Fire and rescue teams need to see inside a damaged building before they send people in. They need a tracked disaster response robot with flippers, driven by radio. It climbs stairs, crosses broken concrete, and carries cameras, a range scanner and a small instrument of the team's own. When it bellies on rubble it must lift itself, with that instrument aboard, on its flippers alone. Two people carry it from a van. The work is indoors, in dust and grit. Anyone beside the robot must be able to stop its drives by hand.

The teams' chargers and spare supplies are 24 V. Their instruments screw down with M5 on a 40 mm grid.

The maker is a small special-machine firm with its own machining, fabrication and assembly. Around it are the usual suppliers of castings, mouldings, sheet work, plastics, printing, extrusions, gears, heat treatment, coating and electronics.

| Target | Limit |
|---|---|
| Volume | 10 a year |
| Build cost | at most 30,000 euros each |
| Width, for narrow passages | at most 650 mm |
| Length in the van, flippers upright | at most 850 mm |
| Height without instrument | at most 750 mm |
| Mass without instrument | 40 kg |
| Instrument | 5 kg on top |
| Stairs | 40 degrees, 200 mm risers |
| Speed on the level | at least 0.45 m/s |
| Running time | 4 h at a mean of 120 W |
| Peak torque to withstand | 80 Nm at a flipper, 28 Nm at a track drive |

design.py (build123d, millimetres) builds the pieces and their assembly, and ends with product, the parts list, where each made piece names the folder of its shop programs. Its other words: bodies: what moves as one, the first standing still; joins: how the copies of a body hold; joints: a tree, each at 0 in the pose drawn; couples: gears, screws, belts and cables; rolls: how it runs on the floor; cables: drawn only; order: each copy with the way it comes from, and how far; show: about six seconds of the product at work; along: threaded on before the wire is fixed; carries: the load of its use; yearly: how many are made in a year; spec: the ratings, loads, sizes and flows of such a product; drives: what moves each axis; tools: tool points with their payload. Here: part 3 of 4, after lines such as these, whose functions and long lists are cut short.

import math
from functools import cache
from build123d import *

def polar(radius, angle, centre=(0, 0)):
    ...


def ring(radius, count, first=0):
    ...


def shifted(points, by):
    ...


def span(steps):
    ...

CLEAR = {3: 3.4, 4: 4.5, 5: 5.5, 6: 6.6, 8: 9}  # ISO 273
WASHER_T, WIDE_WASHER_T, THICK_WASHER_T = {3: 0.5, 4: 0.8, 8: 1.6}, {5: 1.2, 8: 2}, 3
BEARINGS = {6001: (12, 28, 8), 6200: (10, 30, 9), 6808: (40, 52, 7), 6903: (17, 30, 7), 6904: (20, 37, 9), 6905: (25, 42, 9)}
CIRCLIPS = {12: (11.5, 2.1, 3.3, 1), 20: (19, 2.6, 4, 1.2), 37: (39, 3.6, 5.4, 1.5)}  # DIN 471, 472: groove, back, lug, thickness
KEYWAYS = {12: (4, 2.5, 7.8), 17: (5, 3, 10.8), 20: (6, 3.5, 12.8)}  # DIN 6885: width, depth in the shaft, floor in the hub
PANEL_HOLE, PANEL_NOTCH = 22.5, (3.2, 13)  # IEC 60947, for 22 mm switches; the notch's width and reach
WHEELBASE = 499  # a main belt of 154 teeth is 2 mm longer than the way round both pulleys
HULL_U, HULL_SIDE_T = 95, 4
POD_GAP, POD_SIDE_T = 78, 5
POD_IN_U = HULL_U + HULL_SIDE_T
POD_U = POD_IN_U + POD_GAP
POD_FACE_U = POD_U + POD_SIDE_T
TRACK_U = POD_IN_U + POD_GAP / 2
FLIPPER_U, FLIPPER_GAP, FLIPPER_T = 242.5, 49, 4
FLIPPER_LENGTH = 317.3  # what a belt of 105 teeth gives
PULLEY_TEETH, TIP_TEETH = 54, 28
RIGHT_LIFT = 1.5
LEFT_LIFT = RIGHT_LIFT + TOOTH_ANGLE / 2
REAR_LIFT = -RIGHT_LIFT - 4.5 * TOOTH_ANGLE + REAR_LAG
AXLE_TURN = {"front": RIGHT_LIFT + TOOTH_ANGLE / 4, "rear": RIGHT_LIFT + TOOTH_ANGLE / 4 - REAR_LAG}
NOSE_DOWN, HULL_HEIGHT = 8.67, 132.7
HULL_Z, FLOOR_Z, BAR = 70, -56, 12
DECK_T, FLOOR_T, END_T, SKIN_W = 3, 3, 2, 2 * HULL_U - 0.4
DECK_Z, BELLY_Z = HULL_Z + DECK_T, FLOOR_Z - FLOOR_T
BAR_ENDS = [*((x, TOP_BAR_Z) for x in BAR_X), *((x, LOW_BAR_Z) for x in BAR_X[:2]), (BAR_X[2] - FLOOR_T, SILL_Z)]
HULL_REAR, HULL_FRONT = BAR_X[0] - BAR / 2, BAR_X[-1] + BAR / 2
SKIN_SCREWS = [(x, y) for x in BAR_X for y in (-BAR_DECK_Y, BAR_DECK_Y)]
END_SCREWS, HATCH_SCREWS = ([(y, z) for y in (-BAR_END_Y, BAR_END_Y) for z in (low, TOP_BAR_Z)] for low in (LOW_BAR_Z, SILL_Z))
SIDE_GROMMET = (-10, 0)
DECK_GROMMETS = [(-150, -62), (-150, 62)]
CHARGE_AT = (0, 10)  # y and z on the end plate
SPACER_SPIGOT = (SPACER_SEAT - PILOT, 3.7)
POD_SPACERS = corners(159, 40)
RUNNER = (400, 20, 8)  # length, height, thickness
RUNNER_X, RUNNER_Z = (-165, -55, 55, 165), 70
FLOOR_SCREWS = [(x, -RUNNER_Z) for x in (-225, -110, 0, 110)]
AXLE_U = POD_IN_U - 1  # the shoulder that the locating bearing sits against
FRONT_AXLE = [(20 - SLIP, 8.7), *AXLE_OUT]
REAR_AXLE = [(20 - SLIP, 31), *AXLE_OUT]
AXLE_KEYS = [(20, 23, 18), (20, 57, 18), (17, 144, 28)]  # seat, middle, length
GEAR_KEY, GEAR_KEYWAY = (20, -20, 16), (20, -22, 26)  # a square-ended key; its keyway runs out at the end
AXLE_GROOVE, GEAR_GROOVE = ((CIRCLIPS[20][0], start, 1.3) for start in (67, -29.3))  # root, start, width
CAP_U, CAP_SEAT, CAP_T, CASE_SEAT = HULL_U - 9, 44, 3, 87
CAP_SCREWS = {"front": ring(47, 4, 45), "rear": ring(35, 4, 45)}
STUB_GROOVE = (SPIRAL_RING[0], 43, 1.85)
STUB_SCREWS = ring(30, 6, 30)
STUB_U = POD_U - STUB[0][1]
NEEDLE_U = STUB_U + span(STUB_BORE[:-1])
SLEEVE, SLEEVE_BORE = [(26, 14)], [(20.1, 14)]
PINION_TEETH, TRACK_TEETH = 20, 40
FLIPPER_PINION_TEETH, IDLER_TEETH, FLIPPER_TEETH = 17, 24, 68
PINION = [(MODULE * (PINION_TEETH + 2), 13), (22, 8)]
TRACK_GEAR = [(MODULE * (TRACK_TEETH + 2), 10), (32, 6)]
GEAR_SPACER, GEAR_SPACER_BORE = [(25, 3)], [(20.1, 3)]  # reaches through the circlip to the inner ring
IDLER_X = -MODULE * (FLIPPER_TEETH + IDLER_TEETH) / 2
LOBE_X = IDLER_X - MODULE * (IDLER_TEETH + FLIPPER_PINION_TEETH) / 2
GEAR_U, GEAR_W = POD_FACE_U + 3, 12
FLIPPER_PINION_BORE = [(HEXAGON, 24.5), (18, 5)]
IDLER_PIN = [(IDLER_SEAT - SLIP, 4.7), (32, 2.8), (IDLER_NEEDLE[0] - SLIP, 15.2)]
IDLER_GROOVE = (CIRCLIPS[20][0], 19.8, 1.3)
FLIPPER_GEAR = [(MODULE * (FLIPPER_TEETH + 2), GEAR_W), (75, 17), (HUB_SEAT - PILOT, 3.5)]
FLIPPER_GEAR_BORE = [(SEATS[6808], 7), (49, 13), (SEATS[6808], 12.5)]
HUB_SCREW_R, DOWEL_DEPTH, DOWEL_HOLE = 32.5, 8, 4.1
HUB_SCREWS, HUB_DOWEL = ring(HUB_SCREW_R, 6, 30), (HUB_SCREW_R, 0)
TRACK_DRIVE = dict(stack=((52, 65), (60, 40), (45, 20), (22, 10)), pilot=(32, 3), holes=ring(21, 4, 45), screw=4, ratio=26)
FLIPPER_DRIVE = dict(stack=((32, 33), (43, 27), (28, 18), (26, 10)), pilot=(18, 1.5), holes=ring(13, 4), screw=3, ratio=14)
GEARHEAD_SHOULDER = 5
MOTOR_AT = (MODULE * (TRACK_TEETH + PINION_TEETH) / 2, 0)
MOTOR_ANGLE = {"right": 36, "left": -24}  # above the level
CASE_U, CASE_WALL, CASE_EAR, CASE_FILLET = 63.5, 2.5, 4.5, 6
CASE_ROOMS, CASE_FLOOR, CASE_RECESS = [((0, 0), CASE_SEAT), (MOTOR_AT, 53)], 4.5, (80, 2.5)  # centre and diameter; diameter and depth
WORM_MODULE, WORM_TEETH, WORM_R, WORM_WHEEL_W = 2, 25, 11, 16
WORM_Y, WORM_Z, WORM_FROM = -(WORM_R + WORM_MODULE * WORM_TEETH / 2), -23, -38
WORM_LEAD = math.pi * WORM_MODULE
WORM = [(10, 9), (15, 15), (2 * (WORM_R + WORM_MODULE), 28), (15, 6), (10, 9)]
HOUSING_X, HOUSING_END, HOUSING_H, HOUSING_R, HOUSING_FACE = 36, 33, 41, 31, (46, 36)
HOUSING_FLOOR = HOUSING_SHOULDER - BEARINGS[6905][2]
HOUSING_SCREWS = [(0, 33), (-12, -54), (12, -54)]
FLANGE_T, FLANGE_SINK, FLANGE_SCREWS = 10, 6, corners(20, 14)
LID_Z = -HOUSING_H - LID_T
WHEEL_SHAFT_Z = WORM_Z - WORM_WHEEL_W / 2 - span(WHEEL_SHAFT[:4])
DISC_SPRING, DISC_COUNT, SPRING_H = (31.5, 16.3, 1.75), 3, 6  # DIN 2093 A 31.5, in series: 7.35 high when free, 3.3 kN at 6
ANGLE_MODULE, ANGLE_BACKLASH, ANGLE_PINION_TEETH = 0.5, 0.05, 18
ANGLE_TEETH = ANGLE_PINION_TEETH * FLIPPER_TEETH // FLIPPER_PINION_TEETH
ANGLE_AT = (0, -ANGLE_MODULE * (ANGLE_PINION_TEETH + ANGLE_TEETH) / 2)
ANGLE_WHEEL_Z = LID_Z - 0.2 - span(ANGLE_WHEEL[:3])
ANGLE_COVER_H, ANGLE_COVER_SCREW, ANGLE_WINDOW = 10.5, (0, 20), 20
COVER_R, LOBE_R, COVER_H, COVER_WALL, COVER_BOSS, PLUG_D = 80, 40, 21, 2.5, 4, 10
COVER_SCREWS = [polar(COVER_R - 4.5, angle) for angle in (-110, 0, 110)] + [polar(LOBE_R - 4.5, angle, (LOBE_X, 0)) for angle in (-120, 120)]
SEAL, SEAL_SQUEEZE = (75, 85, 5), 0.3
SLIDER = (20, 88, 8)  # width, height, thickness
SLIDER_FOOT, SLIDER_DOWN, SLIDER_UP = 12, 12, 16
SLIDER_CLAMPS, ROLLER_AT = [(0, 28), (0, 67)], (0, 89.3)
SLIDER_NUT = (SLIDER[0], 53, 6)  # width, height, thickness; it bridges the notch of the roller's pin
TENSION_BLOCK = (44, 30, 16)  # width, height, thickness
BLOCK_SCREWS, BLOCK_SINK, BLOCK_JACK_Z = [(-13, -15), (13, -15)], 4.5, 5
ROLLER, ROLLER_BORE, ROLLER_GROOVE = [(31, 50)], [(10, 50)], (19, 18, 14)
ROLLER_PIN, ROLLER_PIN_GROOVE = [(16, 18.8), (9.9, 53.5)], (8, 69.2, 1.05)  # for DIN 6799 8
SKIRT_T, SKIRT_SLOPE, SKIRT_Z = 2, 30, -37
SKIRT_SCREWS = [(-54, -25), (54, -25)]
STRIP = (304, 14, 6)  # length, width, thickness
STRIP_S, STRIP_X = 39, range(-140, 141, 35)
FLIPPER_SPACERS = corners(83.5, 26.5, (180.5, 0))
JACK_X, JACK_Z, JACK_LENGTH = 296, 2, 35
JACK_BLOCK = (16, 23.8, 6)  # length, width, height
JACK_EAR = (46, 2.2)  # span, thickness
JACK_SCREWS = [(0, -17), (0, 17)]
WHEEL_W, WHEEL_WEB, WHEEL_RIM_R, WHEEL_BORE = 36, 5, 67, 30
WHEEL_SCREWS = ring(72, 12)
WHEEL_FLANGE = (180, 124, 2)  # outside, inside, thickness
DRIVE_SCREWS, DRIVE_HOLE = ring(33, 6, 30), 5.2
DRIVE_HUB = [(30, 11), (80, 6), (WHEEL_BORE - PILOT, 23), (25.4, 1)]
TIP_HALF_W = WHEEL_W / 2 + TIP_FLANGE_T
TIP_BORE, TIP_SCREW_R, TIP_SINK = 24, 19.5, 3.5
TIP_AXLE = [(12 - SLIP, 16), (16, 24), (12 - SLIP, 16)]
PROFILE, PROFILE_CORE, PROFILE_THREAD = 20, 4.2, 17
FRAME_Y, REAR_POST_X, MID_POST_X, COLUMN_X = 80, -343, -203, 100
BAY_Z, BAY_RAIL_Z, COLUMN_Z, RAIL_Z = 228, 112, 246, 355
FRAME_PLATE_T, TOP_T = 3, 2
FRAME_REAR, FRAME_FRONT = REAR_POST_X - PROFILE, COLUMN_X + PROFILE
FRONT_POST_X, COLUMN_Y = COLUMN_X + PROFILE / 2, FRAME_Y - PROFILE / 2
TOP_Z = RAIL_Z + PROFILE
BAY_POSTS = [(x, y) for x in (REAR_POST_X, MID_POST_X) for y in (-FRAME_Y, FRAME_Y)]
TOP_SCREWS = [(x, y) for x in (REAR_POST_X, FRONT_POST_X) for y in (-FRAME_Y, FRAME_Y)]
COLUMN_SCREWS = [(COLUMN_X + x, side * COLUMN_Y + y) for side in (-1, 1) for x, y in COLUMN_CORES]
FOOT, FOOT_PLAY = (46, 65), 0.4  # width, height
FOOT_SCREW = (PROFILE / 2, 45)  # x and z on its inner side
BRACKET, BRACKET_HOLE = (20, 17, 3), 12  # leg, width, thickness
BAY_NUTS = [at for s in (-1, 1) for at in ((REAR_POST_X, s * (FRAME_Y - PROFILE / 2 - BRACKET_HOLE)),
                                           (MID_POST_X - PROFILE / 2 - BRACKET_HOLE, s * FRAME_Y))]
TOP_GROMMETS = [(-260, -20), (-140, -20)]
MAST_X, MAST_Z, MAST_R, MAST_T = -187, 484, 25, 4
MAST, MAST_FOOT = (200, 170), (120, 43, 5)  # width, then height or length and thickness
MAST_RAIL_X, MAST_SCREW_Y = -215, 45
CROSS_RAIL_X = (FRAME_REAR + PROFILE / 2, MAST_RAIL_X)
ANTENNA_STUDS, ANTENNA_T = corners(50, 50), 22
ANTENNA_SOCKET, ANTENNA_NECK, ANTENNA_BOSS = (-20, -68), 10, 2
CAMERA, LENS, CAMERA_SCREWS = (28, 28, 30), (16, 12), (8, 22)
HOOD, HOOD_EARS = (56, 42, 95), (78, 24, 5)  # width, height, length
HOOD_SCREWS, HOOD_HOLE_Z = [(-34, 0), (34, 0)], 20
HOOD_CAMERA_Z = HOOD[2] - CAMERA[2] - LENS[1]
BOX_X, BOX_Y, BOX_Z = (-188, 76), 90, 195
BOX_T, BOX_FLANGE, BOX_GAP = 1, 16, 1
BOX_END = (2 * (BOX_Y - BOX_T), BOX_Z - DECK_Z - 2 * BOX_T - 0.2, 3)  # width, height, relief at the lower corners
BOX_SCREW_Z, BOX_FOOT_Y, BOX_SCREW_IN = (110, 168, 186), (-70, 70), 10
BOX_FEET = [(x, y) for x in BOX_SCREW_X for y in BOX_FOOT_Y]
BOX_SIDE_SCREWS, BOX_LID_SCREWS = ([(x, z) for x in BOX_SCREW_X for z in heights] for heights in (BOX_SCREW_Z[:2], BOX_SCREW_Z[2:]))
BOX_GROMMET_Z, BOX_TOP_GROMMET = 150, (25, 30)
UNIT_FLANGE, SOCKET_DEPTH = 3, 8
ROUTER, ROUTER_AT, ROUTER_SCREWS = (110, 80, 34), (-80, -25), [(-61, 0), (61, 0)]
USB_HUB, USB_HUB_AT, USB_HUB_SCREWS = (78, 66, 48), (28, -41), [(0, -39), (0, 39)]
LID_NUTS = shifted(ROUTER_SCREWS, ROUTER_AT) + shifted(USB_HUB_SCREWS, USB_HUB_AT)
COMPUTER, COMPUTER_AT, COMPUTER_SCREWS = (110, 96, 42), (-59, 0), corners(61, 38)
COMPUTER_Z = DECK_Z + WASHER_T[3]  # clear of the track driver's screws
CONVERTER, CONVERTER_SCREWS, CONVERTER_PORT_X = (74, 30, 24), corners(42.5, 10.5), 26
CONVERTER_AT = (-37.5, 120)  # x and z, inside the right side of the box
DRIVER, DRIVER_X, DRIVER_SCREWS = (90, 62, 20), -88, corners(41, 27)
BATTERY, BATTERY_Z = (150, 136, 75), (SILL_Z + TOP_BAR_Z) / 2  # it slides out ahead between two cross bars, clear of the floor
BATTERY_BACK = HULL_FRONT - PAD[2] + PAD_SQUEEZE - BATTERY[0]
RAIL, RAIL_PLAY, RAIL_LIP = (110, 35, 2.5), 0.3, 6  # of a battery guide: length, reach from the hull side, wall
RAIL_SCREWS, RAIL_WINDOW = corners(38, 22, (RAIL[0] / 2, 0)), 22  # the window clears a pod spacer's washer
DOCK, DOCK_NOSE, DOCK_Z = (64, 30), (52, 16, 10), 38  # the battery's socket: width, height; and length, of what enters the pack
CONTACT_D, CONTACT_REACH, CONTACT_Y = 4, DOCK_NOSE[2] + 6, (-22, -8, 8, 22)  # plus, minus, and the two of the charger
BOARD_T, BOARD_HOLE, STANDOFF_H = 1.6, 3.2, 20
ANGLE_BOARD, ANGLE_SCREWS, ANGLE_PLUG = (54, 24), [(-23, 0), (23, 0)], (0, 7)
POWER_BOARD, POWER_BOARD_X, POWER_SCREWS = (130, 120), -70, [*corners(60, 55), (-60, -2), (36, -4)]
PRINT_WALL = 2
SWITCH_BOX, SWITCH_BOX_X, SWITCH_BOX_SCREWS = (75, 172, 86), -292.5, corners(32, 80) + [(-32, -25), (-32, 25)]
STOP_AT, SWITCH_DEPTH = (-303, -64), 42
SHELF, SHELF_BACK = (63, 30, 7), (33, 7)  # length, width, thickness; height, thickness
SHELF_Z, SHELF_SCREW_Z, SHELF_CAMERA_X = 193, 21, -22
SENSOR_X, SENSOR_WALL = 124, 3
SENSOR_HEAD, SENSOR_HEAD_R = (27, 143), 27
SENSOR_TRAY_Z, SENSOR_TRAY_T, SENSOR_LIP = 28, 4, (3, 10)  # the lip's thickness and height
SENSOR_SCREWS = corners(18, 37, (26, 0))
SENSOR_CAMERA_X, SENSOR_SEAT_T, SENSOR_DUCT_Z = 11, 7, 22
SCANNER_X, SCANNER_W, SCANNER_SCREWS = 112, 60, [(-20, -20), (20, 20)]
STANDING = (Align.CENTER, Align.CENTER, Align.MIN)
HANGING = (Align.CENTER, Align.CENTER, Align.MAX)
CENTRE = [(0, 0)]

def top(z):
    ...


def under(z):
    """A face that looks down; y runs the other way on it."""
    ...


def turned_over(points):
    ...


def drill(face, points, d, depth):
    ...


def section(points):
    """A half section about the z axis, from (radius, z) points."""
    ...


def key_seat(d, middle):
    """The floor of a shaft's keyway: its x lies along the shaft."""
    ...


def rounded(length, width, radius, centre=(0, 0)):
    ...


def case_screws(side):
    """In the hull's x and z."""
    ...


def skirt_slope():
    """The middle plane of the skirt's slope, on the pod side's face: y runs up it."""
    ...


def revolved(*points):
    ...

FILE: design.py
@cache
def make_scanner():
    with BuildPart() as scanner:
        extrude(rounded(SCANNER_W, SCANNER_W, 6), 41)
        revolve(section([(0, 41), (28.5, 41), (28.5, 44), (26, 44), (28, 72), (29.5, 72), (29.5, 75), (0, 75)]), Axis.Z)
        with Locations(*[(*polar(27, angle), 44) for angle in (-140, 140)]):
            Cylinder(2, 28, align=STANDING)
        drill(under(0), turned_over(SCANNER_SCREWS), 3, 6)
    return scanner.part


def make_scanner_cap():
    return revolved((0, 75), (29.5, 75), (29.5, 84), (27, 87), (0, 87))


@cache
def make_antenna():
    with BuildPart() as antenna:
        with BuildSketch(top(-ANTENNA_BOSS)):
            RectangleRounded(MAST[0] - 2, MAST[1] - 2, MAST_R - 1)
        extrude(amount=ANTENNA_BOSS - ANTENNA_T)
        fillet(antenna.edges().group_by(Axis.Z)[0], 6)
        with Locations(*ANTENNA_STUDS):
            Cylinder(7, ANTENNA_BOSS, align=HANGING)
            Cylinder(4, 13, align=STANDING)
        with Locations((*ANTENNA_SOCKET, -ANTENNA_T)):
            Cylinder(5, ANTENNA_NECK, align=HANGING)
    return antenna.part


@cache
def make_panel_body():
    """Of a switch or socket: bezel, M22 neck with its lug, and contact barrel."""
    with BuildPart() as body:
        add(revolved((0, -SWITCH_DEPTH), (10, -SWITCH_DEPTH), (10, -14), (11, -14), (11, 0), (14.5, 0), (14.5, 9), (13, 12), (0, 12)))
        Box(PANEL_NOTCH[0] - 0.4, PANEL_NOTCH[1] - 0.4, 1.5, align=(Align.CENTER, Align.MIN, Align.MAX))
    return body.part


def make_stop_button():
    return revolved((0, 12), (9, 12), (9, 20), (18, 20), (18, 29), (13, 34), (0, 35))


@cache
def make_switch_knob():
    with BuildPart() as knob:
        with Locations((0, 0, 12)):
            Cylinder(12, 4, align=STANDING)
            Box(34, 8, 14, align=STANDING)
    return knob.part


@cache
def make_corner_bracket():
    leg, width, t = BRACKET
    with BuildPart() as bracket:
        with BuildSketch(Plane.XZ):
            Polygon((0, 0), (leg, 0), (leg, t), (t, leg), (0, leg), align=None)
        extrude(amount=width / 2, both=True)
        with Locations((t, 0, t)):
            Box(leg, width - 4, leg, align=(Align.MIN, Align.CENTER, Align.MIN), mode=Mode.SUBTRACT)
        drill(top(t), [(BRACKET_HOLE, 0)], CLEAR[4], t)
        drill(Plane.YZ.offset(t), [(0, BRACKET_HOLE)], CLEAR[4], t)
    return bracket.part


@cache
def make_slot_nut():
    """Its origin is on the profile's face, and its x along the slot."""
    half = [(2.9, -0.4), (2.9, -1.8), (5, -1.8), (5, -3.4), (3, -5.4)]
    with BuildPart() as piece:
        with BuildSketch(Plane.YZ):
            Polygon(*half, *((-y, z) for y, z in half[::-1]), align=None)
        extrude(amount=5, both=True)
        Hole(2)
    return piece.part


# ---- Places, in the order of assembly

POSE = Pos(0, 0, HULL_HEIGHT) * Rot(0, NOSE_DOWN, 0)
HULL, OVER = Location(), Rot(180, 0, 0)
OUT, IN, AHEAD, BACK = (0, 0, 1), (0, 0, -1), (1, 0, 0), (-1, 0, 0)
SIDES, ENDS = {"right": -1, "left": 1}, {"front": 1, "rear": -1}
places, bodies, named = {}, {"hull": []}, {}
order, joins, joints, couples, drives = [], [], [], [], []


def frame(origin, x, z):
    return Location(Plane(origin, x, z))


def point(place, at=(0, 0, 0)):
    return [round(v, 4) for v in (POSE * place * Pos(*at)).position]


def heading(place, way):
    return [round(v, 7) for v in (POSE * place * Pos(*way)).position - (POSE * place).position]


def copy(piece, place, body="hull"):
    places.setdefault(piece, []).append(POSE * place)
    name = f"{piece}-{len(places[piece])}"
    bodies.setdefault(body, []).append(name)
    return name


def step(steps, names, place, way=OUT, travel=40):
    steps.append({"put": list(names), "from": heading(place, way), "travel": travel} if steps else {"put": list(names)})


def put(steps, piece, place, body="hull", way=OUT, travel=40, join=None):
    """One copy, brought from way in its own frame. join: (the copy that holds it, how)."""
    name = copy(piece, place, body)
    step(steps, [name], place, way, travel)
    if join:
        joins.append([name, *join])
    return name


def put_many(steps, piece, place, points, z, body="hull", way=OUT, travel=None):
    """Screws and the like on the face z of a frame, from outside or from inside."""
    names = [copy(piece, place * Pos(x, y, z) * (HULL if way == OUT else OVER), body) for x, y in points]
    step(steps, names, place, way, travel or float(piece.rpartition("x")[2]) + 1)
    return names


def put_group(steps, name, inner, place, way=OUT, travel=40):
    first = not any("put" in s for s in steps)
    steps.append({"group": name, "steps": inner})
    steps.append({"put": [f"@{name}"]} if first else {"put": [f"@{name}"], "from": heading(place, way), "travel": travel})


def put_bearing(steps, number, place, inner_body, outer_body, seat, way=OUT, travel=20):
    rings = [copy(f"Bearing {number} inner", place, inner_body), copy(f"Bearing {number} outer", place, outer_body)]
    step(steps, rings, place, way, travel)
    joins.append([rings[1], seat, "press"])
    return rings[0]


def put_key(steps, shaft, seat, middle, length, body):
    width = KEYWAYS[seat][0]
    return put(steps, f"Key {width}x{length}", shaft * Location(key_seat(seat, middle)), body, travel=width)


def put_grommet(steps, piece, place, sheet):
    put(steps, piece, place, travel=8, join=(sheet, "snap"))


def put_end_screw(steps, end, body, size=8):
    """A wide washer and a screw, on a shaft's end that looks along z."""
    put(steps, f"Wide washer M{size}", end, body, travel=5)
    put_many(steps, {5: "Button screw M5x10", 8: "Button screw M8x16"}[size], end, CENTRE, WIDE_WASHER_T[size], body)


def put_spacer_screws(steps, plate, z, way):
    put_many(steps, "Thick washer M6", plate, POD_SPACERS, z, way=way, travel=5)
    put_many(steps, "Button screw M6x16", plate, POD_SPACERS, z + way[2] * THICK_WASHER_T, way=way)


def put_pressed(steps, piece, host, place, points, z=0, body="hull"):
    """Inserts, clinch nuts and standoffs."""
    joins.extend([name, host, "press"] for name in put_many(steps, piece, place, points, z, body, travel=10))


def put_needles(steps, piece, place, cup_body, cage_body, seat):
    rollers = [copy(f"{piece} cup", place, cup_body), copy(f"{piece} cage", place, cage_body)]
    step(steps, rollers, place, OUT, 20)
    joins.append([rollers[0], seat, "press"])


def put_gearmotor(steps, kind, place, output_body, rotor_body, turn=0):
    parts = {"gearhead": "hull", "gearhead shaft": output_body, "stator": "hull", "rotor": rotor_body, "brake": "hull", "encoder": "hull"}
    names = {part: copy(f"{kind} {part}", place * Rot(0, 0, turn * (part == "gearhead shaft")), body) for part, body in parts.items()}
    step(steps, names.values(), place)
    return names


def hinge(name, on, place, axis, **more):
    joints.append({"name": name, "type": "hinge", "on": on, "moves": name, "at": point(place), "axis": heading(place, axis), **more})


def meshed(turn, teeth, toward, others):
    """How a gear of others teeth stands, that lies toward an angle from one that is turned by turn."""
    return toward + 180 + 180 / others - (turn - toward) * teeth / others


def shaft_frame(side, end):
    x, z = polar(1, AXLE_TURN[end])
    return frame((ENDS[end] * WHEELBASE / 2, 0, 0), (x, 0, z), (0, SIDES[side], 0))


def corner_frame(side, end):
    """On a pivot: x points away from the middle of the hull, z outward."""
    return frame((ENDS[end] * WHEELBASE / 2, 0, 0), (ENDS[end], 0, 0), (0, SIDES[side], 0))


def axle_body(side, end):
    return f"{side} track" if end == "rear" else f"{side} front axle"


def track_motor_frame(side):
    """On the gearhead's mounting face: x points away from the rear axle, z outward."""
    x, z = polar(1, MOTOR_ANGLE[side])
    return frame((-WHEELBASE / 2, SIDES[side] * CASE_U, 0), (x, 0, z), (0, SIDES[side], 0)) * Pos(*MOTOR_AT)


def hull_wall(side):
    """A hull side with its two axles, its track drive, its battery guide and the driver of its flippers."""
    steps, wall, s = [], frame((0, 0, 0), AHEAD, (0, SIDES[side], 0)), SIDES[side]
    sided = turned_over if side == "left" else list
    plate = put(steps, "Left hull side" if side == "left" else "Hull side", wall * Pos(0, 0, HULL_U))
    put_grommet(steps, "Side grommet", wall * Pos(*SIDE_GROMMET, HULL_U), plate)
    for end in ENDS:
        corner, shaft, body = corner_frame(side, end), shaft_frame(side, end), axle_body(side, end)
        inner = AXLE_U - BEARINGS[6904][2]
        cap = put(steps, "Rear bearing cap" if end == "rear" else "Bearing cap", corner * Pos(0, 0, CAP_U), way=IN, travel=10)
        put_many(steps, "Button screw M4x8", corner, CAP_SCREWS[end], HULL_U - CAP_T, way=IN)
        put_bearing(steps, 6904, corner * Pos(0, 0, inner), body, "hull", cap, IN)
        put(steps, "Circlip 37", corner * Pos(0, 0, inner - CIRCLIPS[37][3]), way=IN, travel=5)
        put(steps, f"{end.title()} axle", shaft * Pos(0, 0, AXLE_U - (REAR_AXLE if end == "rear" else FRONT_AXLE)[0][1]), body)
        if end == "rear":
            inner -= span(GEAR_SPACER)
            put(steps, "Gear spacer", shaft * Pos(0, 0, inner), body, IN, 25)
            put(steps, "Square key 6x16", shaft * Pos(0, 0, AXLE_U) * Location(key_seat(*GEAR_KEY[:2])), body, travel=6)
            gear = put(steps, "Track gear", shaft * Pos(0, 0, inner - span(TRACK_GEAR)), body, IN, 25)
            put(steps, "Circlip 20", shaft * Pos(0, 0, inner - span(TRACK_GEAR)) * Rot(0, 0, 90) * OVER, body, travel=5)
        else:
            put_end_screw(steps, shaft * Pos(0, 0, inner) * OVER, body)
        hinge(body, "hull", shaft * Pos(0, 0, TRACK_U), (0, 0, s))

    unit, motor, output, rotor_body = [], track_motor_frame(side), f"{side} track pinion", f"{side} track rotor"
    turn = meshed(s * (MOTOR_ANGLE[side] - AXLE_TURN["rear"]), TRACK_TEETH, 0, PINION_TEETH)
    parts = put_gearmotor(unit, "Track", motor, output, rotor_body, turn)
    put(unit, "Track gear case", motor * Pos(-MOTOR_AT[0], 0, 0))
    put_many(unit, "Sunk screw M4x12", motor, TRACK_DRIVE["holes"], CASE_FLOOR)
    pinion = put(unit, "Pinion", motor * Pos(0, 0, GEARHEAD_SHOULDER) * Rot(0, 0, turn), output)
    put_end_screw(unit, motor * Pos(0, 0, GEARHEAD_SHOULDER + span(PINION)), output, 5)
    put_group(steps, f"{side} track motor", unit, motor, IN, 40)
    put_many(steps, "Sunk screw M4x12", wall, sided(case_screws(side)), POD_IN_U)
    for body in (output, rotor_body):
        hinge(body, "hull", motor, (0, 0, s))
    couples.append({"follows": output, "drive": f"{side} track", "ratio": -TRACK_TEETH / PINION_TEETH, "between": [pinion, gear]})
    couples.append({"follows": rotor_body, "drive": output, "ratio": TRACK_DRIVE["ratio"],
                    "between": [parts["rotor"], parts["gearhead shaft"]], "unit": True})
    drives.append({"joint": f"{side} track", "by": [parts["stator"], parts["rotor"]], "rated": 19, "peak": 28, "speed": 340, "brake": True})

    put(steps, "Motor driver", wall * Pos(DRIVER_X, 0, HULL_U) * OVER, travel=10)
    put_many(steps, "Button screw M3x6", wall, shifted(DRIVER_SCREWS, (DRIVER_X, 0)), HULL_U - UNIT_FLANGE, way=IN)
    guide = frame((BATTERY_BACK, s * HULL_U, BATTERY_Z), AHEAD, (0, -s, 0))
    put(steps, "Battery guide", guide, travel=10)
    put_many(steps, "Button screw M4x8", guide, RAIL_SCREWS, RAIL[2])
    put_many(steps, "Pod spacer", wall, POD_SPACERS, POD_IN_U - SPACER_SPIGOT[1], travel=20)
    put_spacer_screws(steps, wall, HULL_U, IN)
    return steps, wall


def angle_sensor(steps, name, box, turn, up, spindle):
    """On the back of the worm lid. It lies behind the clutch and reads the whole turn, so the angle is known on waking."""
    group, body, shaft_body, back = [], f"{name} angle wheel", f"{name} wheel shaft", LID_Z - ANGLE_COVER_H
    place = box * Pos(*ANGLE_AT, ANGLE_WHEEL_Z) * Rot(0, 0, meshed(turn, ANGLE_PINION_TEETH, -90, ANGLE_TEETH))
    pinion = put(steps, "Angle pinion", box * Pos(0, 0, WHEEL_SHAFT_Z) * Rot(0, 0, turn), shaft_body, IN, 8, (spindle, "glue"))
    wheel = put(group, "Angle wheel", place, body)
    put(group, "Magnet", place, body, IN, 5, (wheel, "press"))
    put_group(steps, body, group, box, IN, 15)
    put(steps, "Angle cover", box * Pos(0, 0, LID_Z), way=IN, travel=12)
    put_many(steps, "Button screw M3x16", box, [ANGLE_COVER_SCREW], back, way=IN)
    put(steps, "Angle board", box * Pos(*ANGLE_AT, back - BOARD_T), way=IN, travel=10)
    put_many(steps, "Button screw M3x16", box * Pos(*ANGLE_AT), ANGLE_SCREWS, back - BOARD_T, way=IN)
    hinge(body, "hull", place, (0, 0, up))
    couples.append({"follows": body, "drive": shaft_body, "ratio": -ANGLE_PINION_TEETH / ANGLE_TEETH, "between": [wheel, pinion]})

def worm_box(name, box, turn, up):
    """Housing, wheel on its slip clutch, angle sensor, worm and gearmotor."""
    steps, shaft_body, worm_body, rotor_body = [], f"{name} wheel shaft", f"{name} worm", f"{name} rotor"
    motor = box * frame((-HOUSING_X - FLANGE_T, WORM_Y, WORM_Z), (0, 1, 0), AHEAD)
    start = motor * Pos(0, 0, FLANGE_T + HOUSING_X + WORM_FROM)
    housing = put(steps, "Worm housing", box)
    put_bearing(steps, 6905, box * Pos(0, 0, HOUSING_FLOOR), shaft_body, "hull", housing, IN, 50)
    put_bearing(steps, 6200, start * Pos(0, 0, span(WORM[:-1])), worm_body, "hull", housing, IN, 70)

    lid, shaft, wheel_z = [], box * Pos(0, 0, WHEEL_SHAFT_Z) * Rot(0, 0, turn), WORM_Z - WORM_WHEEL_W / 2
    seat = put(lid, "Worm lid", box * Pos(0, 0, LID_Z))
    put_bearing(lid, 6001, box * Pos(0, 0, LID_Z), shaft_body, "hull", seat, IN)
    spindle = put(lid, "Wheel shaft", shaft, shaft_body, travel=20)
    put(lid, "Circlip 12", box * Pos(0, 0, LID_Z) * OVER, shaft_body, travel=10, join=(spindle, "clamp"))
    angle_sensor(lid, name, box, turn, up, spindle)
    wheel = put(lid, "Worm wheel", box * Pos(0, 0, wheel_z) * Rot(0, 0, -90), shaft_body, travel=50)
    put(lid, "Disc springs", box * Pos(0, 0, wheel_z + WORM_WHEEL_W), shaft_body, travel=35)
    put_group(steps, f"{name} lid", lid, box, IN, 60)
    put_many(steps, "Cap screw M4x12", box, HOUSING_SCREWS, LID_Z, way=IN)

    # The worm is screwed in through the throat of the wheel
    worm = put(steps, "Worm", start, worm_body, IN, 70)
    steps[-1].update(lead=round(WORM_LEAD, 4), at=point(start))
    put_bearing(steps, 6200, start, worm_body, "hull", housing, IN)
    unit = []
    parts = put_gearmotor(unit, "Flipper", motor, worm_body, rotor_body)
    put(unit, "Motor flange", motor)
    put_many(unit, "Cap screw M3x8", motor, FLIPPER_DRIVE["holes"], FLANGE_T - FLANGE_SINK)
    put_group(steps, f"{name} motor", unit, motor, IN, 25)
    put_many(steps, "Cap screw M3x16", motor, FLANGE_SCREWS, 0, way=IN)

    hinge(shaft_body, "hull", box, (0, 0, up))
    for body in (worm_body, rotor_body):
        hinge(body, "hull", motor, (0, 0, -up))
    couples.append({"follows": worm_body, "drive": shaft_body, "ratio": WORM_TEETH, "between": [worm, wheel]})
    couples.append({"follows": rotor_body, "drive": worm_body, "ratio": FLIPPER_DRIVE["ratio"],
                    "between": [parts["rotor"], parts["gearhead shaft"]], "unit": True})
    drives.append({"joint": f"{name} flipper", "by": [parts["stator"], parts["rotor"]], "rated": 48, "peak": 80, "speed": 21,
                   "brake": True})
    return steps, shaft


def lift(side, end):
    return REAR_LIFT if end == "rear" else RIGHT_LIFT if side == "right" else LEFT_LIFT


def flipper_drive(steps, side, end):
    """On the pod side: stub axle, worm box and the three spur gears."""
    name, corner, up = f"{side} {end}", corner_frame(side, end), -SIDES[side] * ENDS[end]
    body, idler_body, shaft_body = f"{name} flipper", f"{name} idler", f"{name} wheel shaft"
    gear_turn = up * lift(side, end)
    idler_turn = meshed(gear_turn, FLIPPER_TEETH, 180, IDLER_TEETH)
    arm = corner * Rot(0, 0, gear_turn)
    hinge(body, "hull", arm * Pos(0, 0, GEAR_U), (0, 0, up), range=[-180, 180])

    stub = put(steps, "Stub axle", corner * Pos(0, 0, STUB_U), way=IN, travel=50)
    put_many(steps, "Sunk screw M5x12", corner, STUB_SCREWS, POD_FACE_U)
    put_needles(steps, "Needle", corner * Pos(0, 0, NEEDLE_U), "hull", axle_body(side, end), stub)

    box = corner * Pos(LOBE_X, 0, POD_U)
    inner, shaft = worm_box(name, box, meshed(idler_turn, IDLER_TEETH, 180, FLIPPER_PINION_TEETH), up)
    put_group(steps, f"{name} worm box", inner, box, IN, 30)
    put_many(steps, "Sunk screw M4x12", box, HOUSING_SCREWS, POD_SIDE_T)
    # Each clutch screw is set, and later reset through the grease plug, until a spring balance on the flipper shows a slip at 100 Nm.
    # That is 3.3 kN at a friction of 0.1; 0.02 mm of wear on the cone takes off 7%
    foot = shaft * Pos(0, 0, WORM_Z + WORM_WHEEL_W / 2 + SPRING_H - WHEEL_SHAFT_Z)
    pinion = put(steps, "Flipper pinion", foot, shaft_body, travel=30)
    put(steps, "Thick washer M6", foot * Pos(0, 0, FLIPPER_PINION_BORE[0][1]), shaft_body, travel=10)
    put_many(steps, "Button screw M6x16", foot, CENTRE, FLIPPER_PINION_BORE[0][1] + THICK_WASHER_T, shaft_body)

    wheel, post = [], corner * Pos(IDLER_X, 0, 0)
    pin_foot = post * Pos(0, 0, POD_FACE_U - IDLER_PIN[0][1])
    put(steps, "Idler pin", pin_foot, travel=10)
    put(steps, "Washer M8", post * Pos(0, 0, POD_U) * OVER, travel=5)
    put_many(steps, "Button screw M8x16", post, CENTRE, POD_U - WASHER_T[8], way=IN)
    idler = put(wheel, "Idler", post * Pos(0, 0, GEAR_U) * Rot(0, 0, idler_turn), idler_body)
    put_needles(wheel, "Idler needle", post * Pos(0, 0, GEAR_U), idler_body, "hull", idler)
    put_group(steps, f"{name} idler", wheel, post, OUT, 20)
    put(steps, "Circlip 20", pin_foot * Pos(0, 0, IDLER_GROOVE[1]), travel=5)
    hinge(idler_body, "hull", post * Pos(0, 0, GEAR_U), (0, 0, up))

    wheel, second = [], GEAR_U + span(FLIPPER_GEAR_BORE[:2])
    gear = put(wheel, "Flipper gear", arm * Pos(0, 0, GEAR_U), body)
    put_bearing(wheel, 6808, arm * Pos(0, 0, GEAR_U), "hull", body, gear, IN)
    put_bearing(wheel, 6808, arm * Pos(0, 0, second), "hull", body, gear)
    put(wheel, "Dowel 4x12", arm * Pos(*HUB_DOWEL, GEAR_U + span(FLIPPER_GEAR[:2]) - DOWEL_DEPTH), body, travel=10, join=(gear, "press"))
    put_group(steps, f"{name} flipper gear", wheel, arm, OUT, 40)
    put(steps, "Spiral ring 40", corner * Pos(0, 0, STUB_U + STUB_GROOVE[1]), travel=8)
    couples.append({"follows": idler_body, "drive": body, "ratio": -FLIPPER_TEETH / IDLER_TEETH, "between": [idler, gear]})
    couples.append({"follows": shaft_body, "drive": idler_body, "ratio": -IDLER_TEETH / FLIPPER_PINION_TEETH, "between": [pinion, idler]})


def put_runner(steps, plate, z, way):
    t = RUNNER[2]
    place = plate * Pos(0, -RUNNER_Z, z + way[2] * t / 2)
    put(steps, "Track runner", place, way=way, travel=15)
    put_many(steps, "Button screw M4x12", place, [(x, 0) for x in RUNNER_X], way[2] * t / 2, way=way)


def pod(side):
    """Pulleys, pod side with both flipper drives, belt, covers and skirt."""
    plate, halves = frame((0, 0, 0), (-SIDES[side], 0, 0), (0, SIDES[side], 0)), []
    axles, gap = [(shaft_frame(side, end), axle_body(side, end)) for end in ENDS], span(SLEEVE) / 2
    put_runner(order, plate, POD_IN_U, OUT)
    for shaft, body in axles:
        put_key(order, shaft * Pos(0, 0, AXLE_U), *AXLE_KEYS[0], body)
        halves.append(put(order, "Pulley half", shaft * Pos(0, 0, TRACK_U - gap) * OVER, body, IN, 160))
        put(order, "Pulley sleeve", shaft * Pos(0, 0, TRACK_U - gap), body, travel=140)
        put_key(order, shaft * Pos(0, 0, AXLE_U), *AXLE_KEYS[1], body)

    belt = copy("Main belt", frame((-WHEELBASE / 2, SIDES[side] * TRACK_U, 0), AHEAD, (0, -1, 0)))
    step(order, [belt], plate, OUT, 170)
    couples.append({"follows": axle_body(side, "front"), "drive": f"{side} track", "between": halves, "belt": belt})
    for shaft, body in axles:
        put(order, "Pulley half", shaft * Pos(0, 0, TRACK_U + gap), body, travel=130)
        put(order, "Circlip 20", shaft * Pos(0, 0, AXLE_U + AXLE_GROOVE[1]), body, travel=110)

    steps = []
    put(steps, "Pod side", plate * Pos(0, 0, POD_U))
    put_runner(steps, plate, POD_U, IN)

    inner, spindle, roller_body = [], plate * Pos(*ROLLER_AT, POD_FACE_U) * OVER, f"{side} roller"
    middle = spindle * Pos(0, 0, POD_FACE_U - TRACK_U)
    put(inner, "Tension slider", plate * Pos(0, 0, POD_FACE_U))
    put(inner, "Roller pin", spindle, travel=10)
    put_many(inner, "Black sunk screw M5x16", plate, [ROLLER_AT], POD_FACE_U + SLIDER[2])
    put_group(steps, f"{side} slider", inner, plate, OUT, 80)
    put(steps, "Slider nut", plate * Pos(0, 0, POD_U - SLIDER_NUT[2]), way=IN, travel=10)
    put_many(steps, "Button screw M5x20", plate, SLIDER_CLAMPS, POD_FACE_U + SLIDER[2])
    put(steps, "Roller", middle * Pos(0, 0, -span(ROLLER) / 2), roller_body, travel=60)
    put(steps, "E-clip 8", spindle * Pos(0, 0, ROLLER_PIN_GROOVE[1]), way=BACK, travel=15)
    hinge(roller_body, "hull", middle, OUT)
    put(steps, "Tension block", plate * Pos(0, 0, POD_FACE_U), travel=10)
    put_many(steps, "Black cap screw M4x16", plate, BLOCK_SCREWS, POD_FACE_U + TENSION_BLOCK[2] - BLOCK_SINK)
    put(steps, "Set screw M5x35", plate * Pos(0, SLIDER_FOOT - 35, POD_FACE_U + BLOCK_JACK_Z) * Rot(90, 0, 0))
    for end in ENDS:
        flipper_drive(steps, side, end)
    put_group(order, f"{side} pod side", steps, plate, OUT, 160)
    put_spacer_screws(order, plate, POD_FACE_U, OUT)

    for end in ENDS:
        steps, face = [], corner_frame(side, end) * Pos(0, 0, POD_FACE_U)
        cover = put(steps, "Gear cover", face)
        put(steps, "Shaft seal", face * Pos(0, 0, COVER_H - SEAL[2]), travel=8, join=(cover, "press"))
        put(steps, "Grease plug", face * Pos(LOBE_X, 0, COVER_H), travel=6)
        put_group(order, f"{side} {end} cover", steps, face, OUT, 90)
        put_many(order, "Button screw M4x25", face, COVER_SCREWS, COVER_H)
    steps, face = [], plate * Pos(0, 0, POD_FACE_U)
    slope = face * Location(skirt_slope()) * Pos(0, -STRIP_S, -SKIRT_T / 2)
    put(steps, "Skirt", face)
    put(steps, "Edge strip", slope * Pos(0, 0, -STRIP[2]), way=IN, travel=5)
    put_many(steps, "Button screw M3x8", slope, [(x, 0) for x in STRIP_X], SKIRT_T)
    put_group(order, f"{side} skirt", steps, face)
    put_many(order, "Black button screw M4x6", face, SKIRT_SCREWS, SKIRT_T)


def put_jack(steps, face, body):
    """Jack block, screw and lock nut in the window of the plate that stands on face."""
    block = face * Pos(JACK_X, 0, 0)
    put(steps, "Jack block", block, body, IN, 10)
    put_many(steps, "Sunk screw M3x6", block, JACK_SCREWS, -JACK_EAR[1], body, IN)
    jack = []
    put(jack, "Jack screw", face * Pos(FLIPPER_LENGTH - TIP_AXLE[0][0] / 2 - JACK_LENGTH, 0, JACK_Z) * Rot(0, -90, 0) * Rot(0, 0, 30), body)
    put(jack, "Nut M4", block * Pos(-JACK_BLOCK[0] / 2, 0, JACK_Z) * Rot(0, -90, 0) * Rot(0, 0, 30), body, IN, 30)
    put_group(steps, f"jack {len(places['Jack block'])}", jack, face, BACK, 25)


def put_flange(steps, face, body):
    flange = put(steps, "Wheel flange", face * Pos(0, 0, WHEEL_W / 2), body, travel=15)
    put_many(steps, "Button screw M4x10", face, WHEEL_SCREWS, WHEEL_W / 2 + WHEEL_FLANGE[2], body)
    return flange


def flipper(side, end):
    name, up, shaft, axle_name = f"{side} {end}", -SIDES[side] * ENDS[end], shaft_frame(side, end), axle_body(side, end)
    body, tip_body, half = f"{name} flipper", f"{name} tip", FLIPPER_GAP / 2
    arm = corner_frame(side, end) * Rot(0, 0, up * lift(side, end)) * Pos(0, 0, FLIPPER_U)
    level = arm * (HULL if up > 0 else OVER)  # the knee of the plates lies on its -y side
    outward = (0, 0, up)

    steps = []
    put(steps, "Inner plate", level * Pos(0, 0, -up * (half + FLIPPER_T / 2)), body)
    put_jack(steps, arm * OVER * Pos(0, 0, half), body)
    put_many(steps, "Flipper spacer", arm, FLIPPER_SPACERS, -half, body, travel=10)
    put_many(steps, "Button screw M4x10", arm, FLIPPER_SPACERS, -half - FLIPPER_T, body, IN)
    put_group(order, f"{name} inner plate", steps, arm, OUT, 60)
    put_many(order, "Cap screw M5x12", arm, HUB_SCREWS, -half, body)

    steps, middle = [], shaft * Pos(0, 0, FLIPPER_U)
    wheel = put(steps, "Flipper wheel", middle, axle_name)
    for face in (middle, middle * OVER):
        put_pressed(steps, "Insert M4", wheel, face, WHEEL_SCREWS, WHEEL_W / 2, axle_name)
    put(steps, "Drive hub", middle * Pos(0, 0, -WHEEL_WEB / 2 - span(DRIVE_HUB[:2])), axle_name, IN)
    put_many(steps, "Wide washer M5", middle, DRIVE_SCREWS, WHEEL_WEB / 2, axle_name, travel=5)
    put_many(steps, "Black button screw M5x12", middle, DRIVE_SCREWS, WHEEL_WEB / 2 + WIDE_WASHER_T[5], axle_name)
    named[name, "rim"] = put_flange(steps, middle * OVER, axle_name)
    put_key(order, shaft * Pos(0, 0, AXLE_U), *AXLE_KEYS[2], axle_name)
    put_group(order, f"{name} wheel", steps, middle, OUT, 60)
    put(order, "Flipper runner", level, body, outward, 50)

    run = level * (OVER if (side, end) == ("left", "front") else HULL)
    steps, tip = [], run * Pos(FLIPPER_LENGTH, 0, 0) * Rot(0, 0, -90 / TIP_TEETH)
    put(steps, "Tip axle", tip * Pos(0, 0, -span(TIP_AXLE) / 2), body)
    faces = (tip, tip * Rot(0, 0, 90) * OVER)
    for k, face in enumerate(faces):
        if k:
            belt = put(steps, "Flipper belt", run, body, IN, 50)
        idler = put(steps, "Tip wheel half", face, tip_body)
        put_bearing(steps, 6001, face * Pos(0, 0, TIP_HALF_W - BEARINGS[6001][2]), body, tip_body, idler)
        put(steps, "Spacer ring", face * Pos(0, 0, TIP_HALF_W), body, travel=10)
    for face in faces:
        put_many(steps, "Cap screw M3x25", face, ring(TIP_SCREW_R, 2), TIP_HALF_W - TIP_SINK, tip_body)
    put_group(order, f"{name} tip wheel", steps, level, outward, 60)
    put_flange(order, middle, axle_name)

    steps = []
    plate = put(steps, "Outer plate", level * Pos(0, 0, up * (half + FLIPPER_T / 2)), body)
    put_jack(steps, arm * Pos(0, 0, half), body)
    seat = arm * Pos(0, 0, half + FLIPPER_T - BEARINGS[6903][2])
    cap = put(steps, "Pivot cap", seat, body, travel=10, join=(plate, "glue"))
    put_bearing(steps, 6903, seat, axle_name, body, cap, IN)
    put_group(order, f"{name} outer plate", steps, arm, OUT, 20)
    put_many(order, "Button screw M4x10", arm, FLIPPER_SPACERS, half + FLIPPER_T, body)
    put_end_screw(order, arm * Pos(0, 0, half + FLIPPER_T), axle_name)
    for face in (arm, arm * OVER):
        put(order, "Thick washer M6", face * Pos(FLIPPER_LENGTH, 0, half + FLIPPER_T), body, travel=5)
        put_many(order, "Button screw M6x16", face, [(FLIPPER_LENGTH, 0)], half + FLIPPER_T + THICK_WASHER_T, body)
    hinge(tip_body, body, arm * Pos(FLIPPER_LENGTH, 0, 0), (0, 0, SIDES[side]))
    couples.append({"follows": tip_body, "drive": axle_name, "between": [idler, wheel], "belt": belt})


def looking(origin, way):
    """Its z looks ahead (1) or back (-1), and its y is up."""
    return frame(origin, (0, way, 0), (way, 0, 0))


def put_camera(steps, place, floor, screw_name, way):
    put(steps, "Camera", place, way=way, travel=60)
    put_many(steps, screw_name, place * frame((0, -CAMERA[1] / 2, 0), OUT, (0, -1, 0)), [(z, 0) for z in CAMERA_SCREWS], floor)


def cross_bars(wall):
    """The upper middle one carries the battery's socket."""
    steps, middle = [], BAR_ENDS[1]
    step(order, [copy("Cross bar", Pos(x, 0, z)) for x, z in BAR_ENDS if (x, z) != middle], wall, IN, 20)
    face = looking((middle[0] + BAR / 2, 0, 0), 1)
    put(steps, "Cross bar", Pos(middle[0], 0, middle[1]))
    step(steps, [copy("Battery socket", face), *(copy("Battery contact", face * Pos(y, DOCK_Z, 0)) for y in CONTACT_Y)], face, travel=10)
    put_many(steps, "Button screw M4x12", face, END_SCREWS[1::2], UNIT_FLANGE)
    put_group(order, "socket bar", steps, wall, IN, 20)


def floor():
    steps, holes = [], shifted(POWER_SCREWS, (POWER_BOARD_X, 0))
    sheet = put(steps, "Floor", HULL)
    put_pressed(steps, "Standoff M3x20", sheet, HULL, holes, BELLY_Z)
    put(steps, "Power board", Pos(POWER_BOARD_X, 0, BELLY_Z + STANDOFF_H), travel=10)
    put_many(steps, "Button screw M3x6", HULL, holes, BELLY_Z + STANDOFF_H + BOARD_T)
    put_group(order, "floor", steps, HULL, IN, 70)
    for s in SIDES.values():
        put_many(order, "Button screw M4x8", frame((0, 0, 0), AHEAD, (0, -s, 0)), [(x, s * z) for x, z in FLOOR_SCREWS], FLOOR_T - HULL_U)

    steps, back = [], looking((HULL_REAR, 0, 0), -1)
    put(steps, "End plate", back)
    put_panel_part(steps, ["Charge socket"], back * Pos(*CHARGE_AT, END_T), END_T)
    put_group(order, "end plate", steps, back, OUT, 60)
    put_many(order, "Button screw M4x8", back, END_SCREWS, END_T)


def battery():
    put(order, "Battery", Pos(BATTERY_BACK, 0, BATTERY_Z), way=AHEAD, travel=300)
    steps, front = [], looking((HULL_FRONT, 0, 0), 1)
    hatch = put(steps, "Battery hatch", front)
    put(steps, "Battery pad", front * Pos(0, BATTERY_Z, 0), way=IN, travel=10, join=(hatch, "glue"))
    put_group(order, "battery hatch", steps, front, OUT, 160)
    put_many(order, "Thumb screw M4x12", front, HATCH_SCREWS, END_T)


def put_panel_part(steps, pieces, panel, t):
    step(steps, [copy(piece, panel) for piece in pieces], panel, OUT, 50)
    put(steps, "Panel nut", panel * Pos(0, 0, -t) * OVER, travel=SWITCH_DEPTH - t)


def put_rail_screws(steps, face, points):
    """Through a profile into the core of the next; the washer bridges the slot."""
    put_many(steps, "Wide washer M5", face, points, 0, travel=5)
    put_many(steps, "Button screw M5x35", face, points, WIDE_WASHER_T[5])


ON_POST, ON_RAIL = Pos(0, 0, BRACKET_HOLE) * Rot(0, 90, 0), Pos(BRACKET_HOLE, 0, 0)  # a corner's x lies along the rail, its z along the post


def put_bracket(steps, colour, corner, faces=(ON_POST, ON_RAIL)):
    put(steps, f"{colour} corner bracket".strip().capitalize(), corner, way=(0.7071, 0, 0.7071), travel=20)
    for face in faces:
        put_many(steps, "Button screw M4x8" if colour else "Black button screw M4x8", corner * face, CENTRE, BRACKET[2], travel=30)


def plate_corners():
    """Under the bay plate: inboard of the rear posts, and behind the middle ones."""
    return [corner for s in SIDES.values() for corner in (frame((REAR_POST_X, s * (FRAME_Y - PROFILE / 2), BAY_Z), (0, -s, 0), IN),
                                                          frame((MID_POST_X - PROFILE / 2, s * FRAME_Y, BAY_Z), BACK, IN))]


def rear_bay(steps):
    """Four posts, with a rail and two brackets on each side, and the brackets that the bay plate lies on."""
    put_many(steps, "Bay post", HULL, BAY_POSTS, DECK_Z, travel=20)
    put_many(steps, "Button screw M5x16", HULL, BAY_POSTS, HULL_Z, way=IN)
    seats = []
    for side, s in SIDES.items():
        rail, ends = [], [frame((x + way * PROFILE / 2, s * FRAME_Y, BAY_RAIL_Z + PROFILE / 2), (way, 0, 0), OUT)
                          for x, way in ((REAR_POST_X, 1), (MID_POST_X, -1))]
        put(rail, "Bay rail", frame((REAR_POST_X + PROFILE / 2, s * FRAME_Y, BAY_RAIL_Z), (0, s, 0), AHEAD))
        for corner in ends:
            put(rail, "Slot nut", corner * ON_RAIL, way=BACK, travel=20)
        put_group(steps, f"{side} bay rail", rail, HULL, (0, s, 0), 25)
        seats += ends
    for x, way in ((REAR_POST_X, -1), (MID_POST_X, 1)):
        put_rail_screws(steps, looking((x + way * PROFILE / 2, 0, BAY_RAIL_Z), way), [(-FRAME_Y, 0), (FRAME_Y, 0)])
    for corner in seats:
        put(steps, "Slot nut", corner * ON_POST, way=BACK, travel=105)
        put_bracket(steps, "bright", corner)
    for corner in plate_corners():
        put(steps, "Slot nut", corner * ON_POST, way=AHEAD, travel=20)
        put_bracket(steps, "bright", corner, [ON_POST])


def deck():
    """All that is screwed to the deck from below goes on first."""
    steps = []
    sheet = put(steps, "Deck", Pos(0, 0, HULL_Z))
    for piece, at in zip(("Power grommet", "Signal grommet"), DECK_GROMMETS):
        put_grommet(steps, piece, Pos(*at, HULL_Z), sheet)
    rear_bay(steps)
    for side, s in SIDES.items():
        column, base = [], frame((COLUMN_X, s * COLUMN_Y, DECK_Z), (s, 0, 0), OUT)
        slot = base * frame((FOOT_SCREW[0], -PROFILE, FOOT_SCREW[1]), IN, (0, -1, 0))
        put(column, "Column", base * Rot(0, 0, 90 * (s < 0)))
        put(column, "Slot nut", slot, way=AHEAD, travel=55)
        put(column, "Column foot", base, way=IN, travel=70)
        put_many(column, "Button screw M4x8", slot, CENTRE, FOOT[0] / 2 - PROFILE)
        put_group(steps, f"{side} column", column, base, OUT, 20)
    put_many(steps, "Button screw M5x16", HULL, COLUMN_SCREWS, HULL_Z, way=IN)

    sensors, base = [], Pos(SENSOR_X, 0, DECK_Z)
    put(sensors, "Sensor bracket", base)
    put_camera(sensors, base * looking((SENSOR_CAMERA_X, 0, SENSOR_HEAD[1]), 1), SENSOR_SEAT_T, "Button screw M3x12", IN)
    tray = base * Pos(SCANNER_X, 0, SENSOR_TRAY_Z)
    step(sensors, [copy("Scanner", tray), copy("Scanner cap", tray)], tray, OUT, 60)
    put_many(sensors, "Cap screw M3x8", tray, SCANNER_SCREWS, -SENSOR_TRAY_T, way=IN)
    put_group(steps, "sensors", sensors, HULL, OUT, 180)
    put_many(steps, "Tapping screw 3.5x13", base, SENSOR_SCREWS, -DECK_T, way=IN)
    put(steps, "Motor driver", Pos(DRIVER_X, 0, HULL_Z) * OVER, travel=10)
    put_many(steps, "Button screw M3x6", HULL, shifted(DRIVER_SCREWS, (DRIVER_X, 0)), HULL_Z - UNIT_FLANGE, way=IN)
    put_group(order, "deck", steps, HULL)
    put_many(order, "Button screw M4x10", HULL, SKIN_SCREWS, DECK_Z)


SIDE_VIEW = Location(Plane.XZ)  # the hull's x and z, with its z toward the right
CONVERTER_PLACE = SIDE_VIEW * Pos(*CONVERTER_AT, BOX_Y - BOX_T) * OVER


def electronics_box():
    put_many(order, "Washer M3", Pos(*COMPUTER_AT), COMPUTER_SCREWS, DECK_Z, travel=5)
    put(order, "Computer", Pos(*COMPUTER_AT, COMPUTER_Z))
    put_many(order, "Button screw M3x8", Pos(*COMPUTER_AT, COMPUTER_Z), COMPUTER_SCREWS, UNIT_FLANGE)
    for x, way, piece in zip(BOX_X, (1, -1), ("Rear grommet", "Front grommet")):
        steps, wall = [], looking((x, 0, DECK_Z), way)
        sheet = put(steps, "Box end", wall)
        put_grommet(steps, piece, wall * Pos(0, BOX_GROMMET_Z - DECK_Z, 0), sheet)
        for s in SIDES.values():
            flange = wall * frame((s * (BOX_END[0] / 2 - BOX_T), 0, BOX_SCREW_IN), (0, 1, 0), (-s, 0, 0))
            put_pressed(steps, "Clinch nut M3", sheet, flange, [(z - DECK_Z, 0) for z in BOX_SCREW_Z])
        put_group(order, f"box end {len(places['Box end'])}", steps, HULL, OUT, 180)
    put_many(order, "Button screw M3x5", HULL, BOX_FEET, DECK_Z + BOX_T)
    steps = []
    sheet = put(steps, "Box cover", Pos(0, 0, DECK_Z))
    put_pressed(steps, "Clinch nut M3", sheet, Pos(0, 0, BOX_Z - BOX_T) * OVER, turned_over(LID_NUTS))
    put_grommet(steps, "Lid grommet", Pos(*BOX_TOP_GROMMET, BOX_Z - BOX_T), sheet)
    put(steps, "Router", Pos(*ROUTER_AT, BOX_Z), travel=10)
    put(steps, "USB hub", Pos(*USB_HUB_AT, BOX_Z), travel=10)
    put_many(steps, "Button screw M3x6", HULL, LID_NUTS, BOX_Z + UNIT_FLANGE)
    put_group(order, "box cover", steps, HULL, OUT, 80)
    put_many(order, "Button screw M3x5", SIDE_VIEW, BOX_LID_SCREWS, BOX_Y)
    put_many(order, "Button screw M3x5", SIDE_VIEW, BOX_LID_SCREWS, -BOX_Y, way=IN)


def box_sides():
    """They go on last, above the belts; the right one carries and cools the converter."""
    steps = []
    put(steps, "Box side", SIDE_VIEW * Pos(0, 0, BOX_Y - BOX_T))
    put(steps, "Converter", CONVERTER_PLACE, travel=10)
    put_many(steps, "Button screw M3x5", SIDE_VIEW, shifted(CONVERTER_SCREWS, CONVERTER_AT), BOX_Y)
    order.append({"group": "right box side", "steps": steps})
    order.append({"put": ["@right box side"], "path": [heading(SIDE_VIEW, move) for move in ((0, 0, 3.5), (0, 44, 0), (0, 0, 200))]})
    order.append({"put": [copy("Box side", SIDE_VIEW * Pos(0, 0, -BOX_Y))],
                  "path": [heading(SIDE_VIEW, move) for move in ((0, 0, -3.5), (0, 44, 0), (0, 0, -200))]})
    put_many(order, "Button screw M3x5", SIDE_VIEW, BOX_SIDE_SCREWS, BOX_Y)
    put_many(order, "Button screw M3x5", SIDE_VIEW, BOX_SIDE_SCREWS, -BOX_Y, way=IN)


def upper_frame():
    shelf = Pos(REAR_POST_X - PROFILE / 2, -FRAME_Y, SHELF_Z)
    post_face = shelf * frame((0, 0, SHELF_SCREW_Z), OUT, BACK)
    put(order, "Slot nut", post_face, way=AHEAD, travel=25)
    put(order, "Camera shelf", shelf, way=BACK, travel=10)
    put_many(order, "Button screw M4x12", post_face, CENTRE, SHELF_BACK[1])
    put_camera(order, shelf * looking((SHELF_CAMERA_X, 0, SHELF[2] + CAMERA[1] / 2), -1), SHELF[2], "Button screw M3x12", (0, 1, 0))

    # Each post is screwed to its plate from below; the screw's head lies in the post or column beneath
    steps, box, level = [], [], BAY_Z + FRAME_PLATE_T
    put_pressed(steps, "Clinch nut M4", put(steps, "Bay plate", Pos(0, 0, BAY_Z)), HULL, BAY_NUTS, level)
    put_many(steps, "Rear post", HULL, BAY_POSTS[:2], level, travel=20)
    put_many(steps, "Cable post", HULL, BAY_POSTS[2:3], level, travel=20)
    put_many(steps, "Button screw M5x16", HULL, BAY_POSTS[:3], BAY_Z, way=IN)
    put_panel_part(steps, ["Stop switch", "Stop button"], Pos(*STOP_AT, level), FRAME_PLATE_T)
    put(box, "Switch box", Pos(SWITCH_BOX_X, 0, BAY_Z))
    back = looking((SWITCH_BOX_X - SWITCH_BOX[0] / 2, 0, BAY_Z - SWITCH_BOX[2] / 2), -1)
    step(box, [copy("Main switch", back), copy("Switch knob", back)], back, OUT, 50)
    box.append({"put": [copy("Panel nut", back * Pos(0, 0, -PRINT_WALL) * OVER)],
                "path": [heading(back, (0, 0, -44)), heading(back, (0, 70, 0))]})
    put_group(steps, "switch box", box, HULL, IN, 50)
    put_many(steps, "Tapping screw 3.5x13", Pos(SWITCH_BOX_X, 0, 0), SWITCH_BOX_SCREWS, level)
    put_group(order, "bay plate", steps, HULL, OUT, 100)
    for corner in plate_corners():
        put_many(order, "Button screw M4x8", corner * ON_RAIL, CENTRE, BRACKET[2], travel=30)
    level = COLUMN_Z + FRAME_PLATE_T
    for (side, s), post in zip(SIDES.items(), TOP_SCREWS[2:]):
        steps = []
        put(steps, "Column cap", Pos(COLUMN_X, s * COLUMN_Y, COLUMN_Z))
        put(steps, "Front post", Pos(*post, level), travel=20)
        put_many(steps, "Button screw M5x16", HULL, [post], COLUMN_Z, way=IN)
        put_group(order, f"{side} front post", steps, HULL, OUT, 10)
        put_many(order, "Button screw M5x16", HULL, [at for at in COLUMN_SCREWS if at[1] * s > 0 and at != post], level)

    # Brackets brace the top frame lengthwise at all four posts, and across at the front ones
    along = [frame((x + way * PROFILE / 2, s * FRAME_Y, RAIL_Z), (way, 0, 0), IN) for x, way in ((REAR_POST_X, 1), (FRONT_POST_X, -1))
             for s in SIDES.values()]
    front = [frame((FRONT_POST_X, s * (FRAME_Y - PROFILE / 2), RAIL_Z), (0, -s, 0), IN) for s in SIDES.values()]
    for corner in along + front:
        put(order, "Slot nut", corner * ON_POST, way=AHEAD, travel=20)
    steps, middle, inside = [], RAIL_Z + PROFILE / 2, FRAME_Y - PROFILE / 2
    put(steps, "Top rail", frame((FRAME_REAR, -FRAME_Y, middle), IN, AHEAD))
    for x in CROSS_RAIL_X:
        put(steps, "Cross rail", frame((x, -inside, middle), AHEAD, (0, 1, 0)), travel=10)
    for s in SIDES.values():
        put(steps, "Slot nut", frame((MAST_RAIL_X, s * MAST_SCREW_Y, TOP_Z), (0, 1, 0), OUT), way=AHEAD, travel=125)
    put(steps, "Top rail", frame((FRAME_REAR, FRAME_Y, middle), IN, AHEAD), way=(0, 1, 0), travel=10)
    for s in SIDES.values():
        put_rail_screws(steps, frame((0, s * (FRAME_Y + PROFILE / 2), middle), AHEAD, (0, s, 0)), [(x, 0) for x in CROSS_RAIL_X])
    for corner in along:
        put(steps, "Slot nut", corner * ON_RAIL, way=BACK, travel=55)
    put_group(order, "top rails", steps, HULL)
    steps = []
    put(steps, "Cross rail", frame((FRONT_POST_X, -inside, middle), AHEAD, (0, 1, 0)))
    for corner in front:
        put(steps, "Slot nut", corner * ON_RAIL, way=BACK, travel=20)
    put_group(order, "front rail", steps, HULL)
    named["top"] = put(order, "Top plate", Pos(0, 0, TOP_Z), travel=10)
    for piece, at in zip(("Antenna grommet", "Camera grommet"), TOP_GROMMETS):
        put_grommet(order, piece, Pos(*at, TOP_Z), named["top"])
    put_many(order, "Button screw M5x35", HULL, TOP_SCREWS, TOP_Z + TOP_T)
    for corner in along + front:
        put_bracket(order, "", corner)

    steps, hood, mast = [], [], looking((MAST_X, 0, MAST_Z), 1)
    put_pressed(steps, "Insert M3", put(steps, "Mast plate", mast), mast, HOOD_SCREWS)
    put(hood, "Camera hood", mast)
    put_camera(hood, mast * Pos(0, 0, HOOD_CAMERA_Z), (HOOD[1] - CAMERA[1]) / 2, "Button screw M3x12", IN)
    put_group(steps, "overview camera", hood, mast, OUT, 10)
    put_many(steps, "Black button screw M3x8", mast, HOOD_SCREWS, HOOD_EARS[2])
    put_group(order, "mast", steps, HULL, OUT, 10)
    feet, level = [(MAST_RAIL_X, s * MAST_SCREW_Y) for s in SIDES.values()], TOP_Z + TOP_T + MAST_FOOT[2]
    put_many(order, "Washer M4", HULL, feet, level, travel=5)
    put_many(order, "Button screw M4x12", HULL, feet, level + WASHER_T[4])
    put(order, "Antenna", mast * Pos(0, 0, -MAST_T), way=IN, travel=20)
    put_many(order, "Washer M8", mast, ANTENNA_STUDS, 0, travel=15)
    put_many(order, "Dome nut M8", mast, ANTENNA_STUDS, WASHER_T[8], travel=15)

for side in SIDES:
    inner, wall = hull_wall(side)
    put_group(order, f"{side} wall", inner, wall, OUT, 170)
    if side == "right":
        cross_bars(wall)
    put_many(order, "Sunk screw M4x12", wall, turned_over(BAR_ENDS) if side == "left" else BAR_ENDS, POD_IN_U)
floor()
for side in SIDES:
    pod(side)
    for end in ENDS:
        flipper(side, end)
deck()
electronics_box()
upper_frame()
box_sides()
battery()
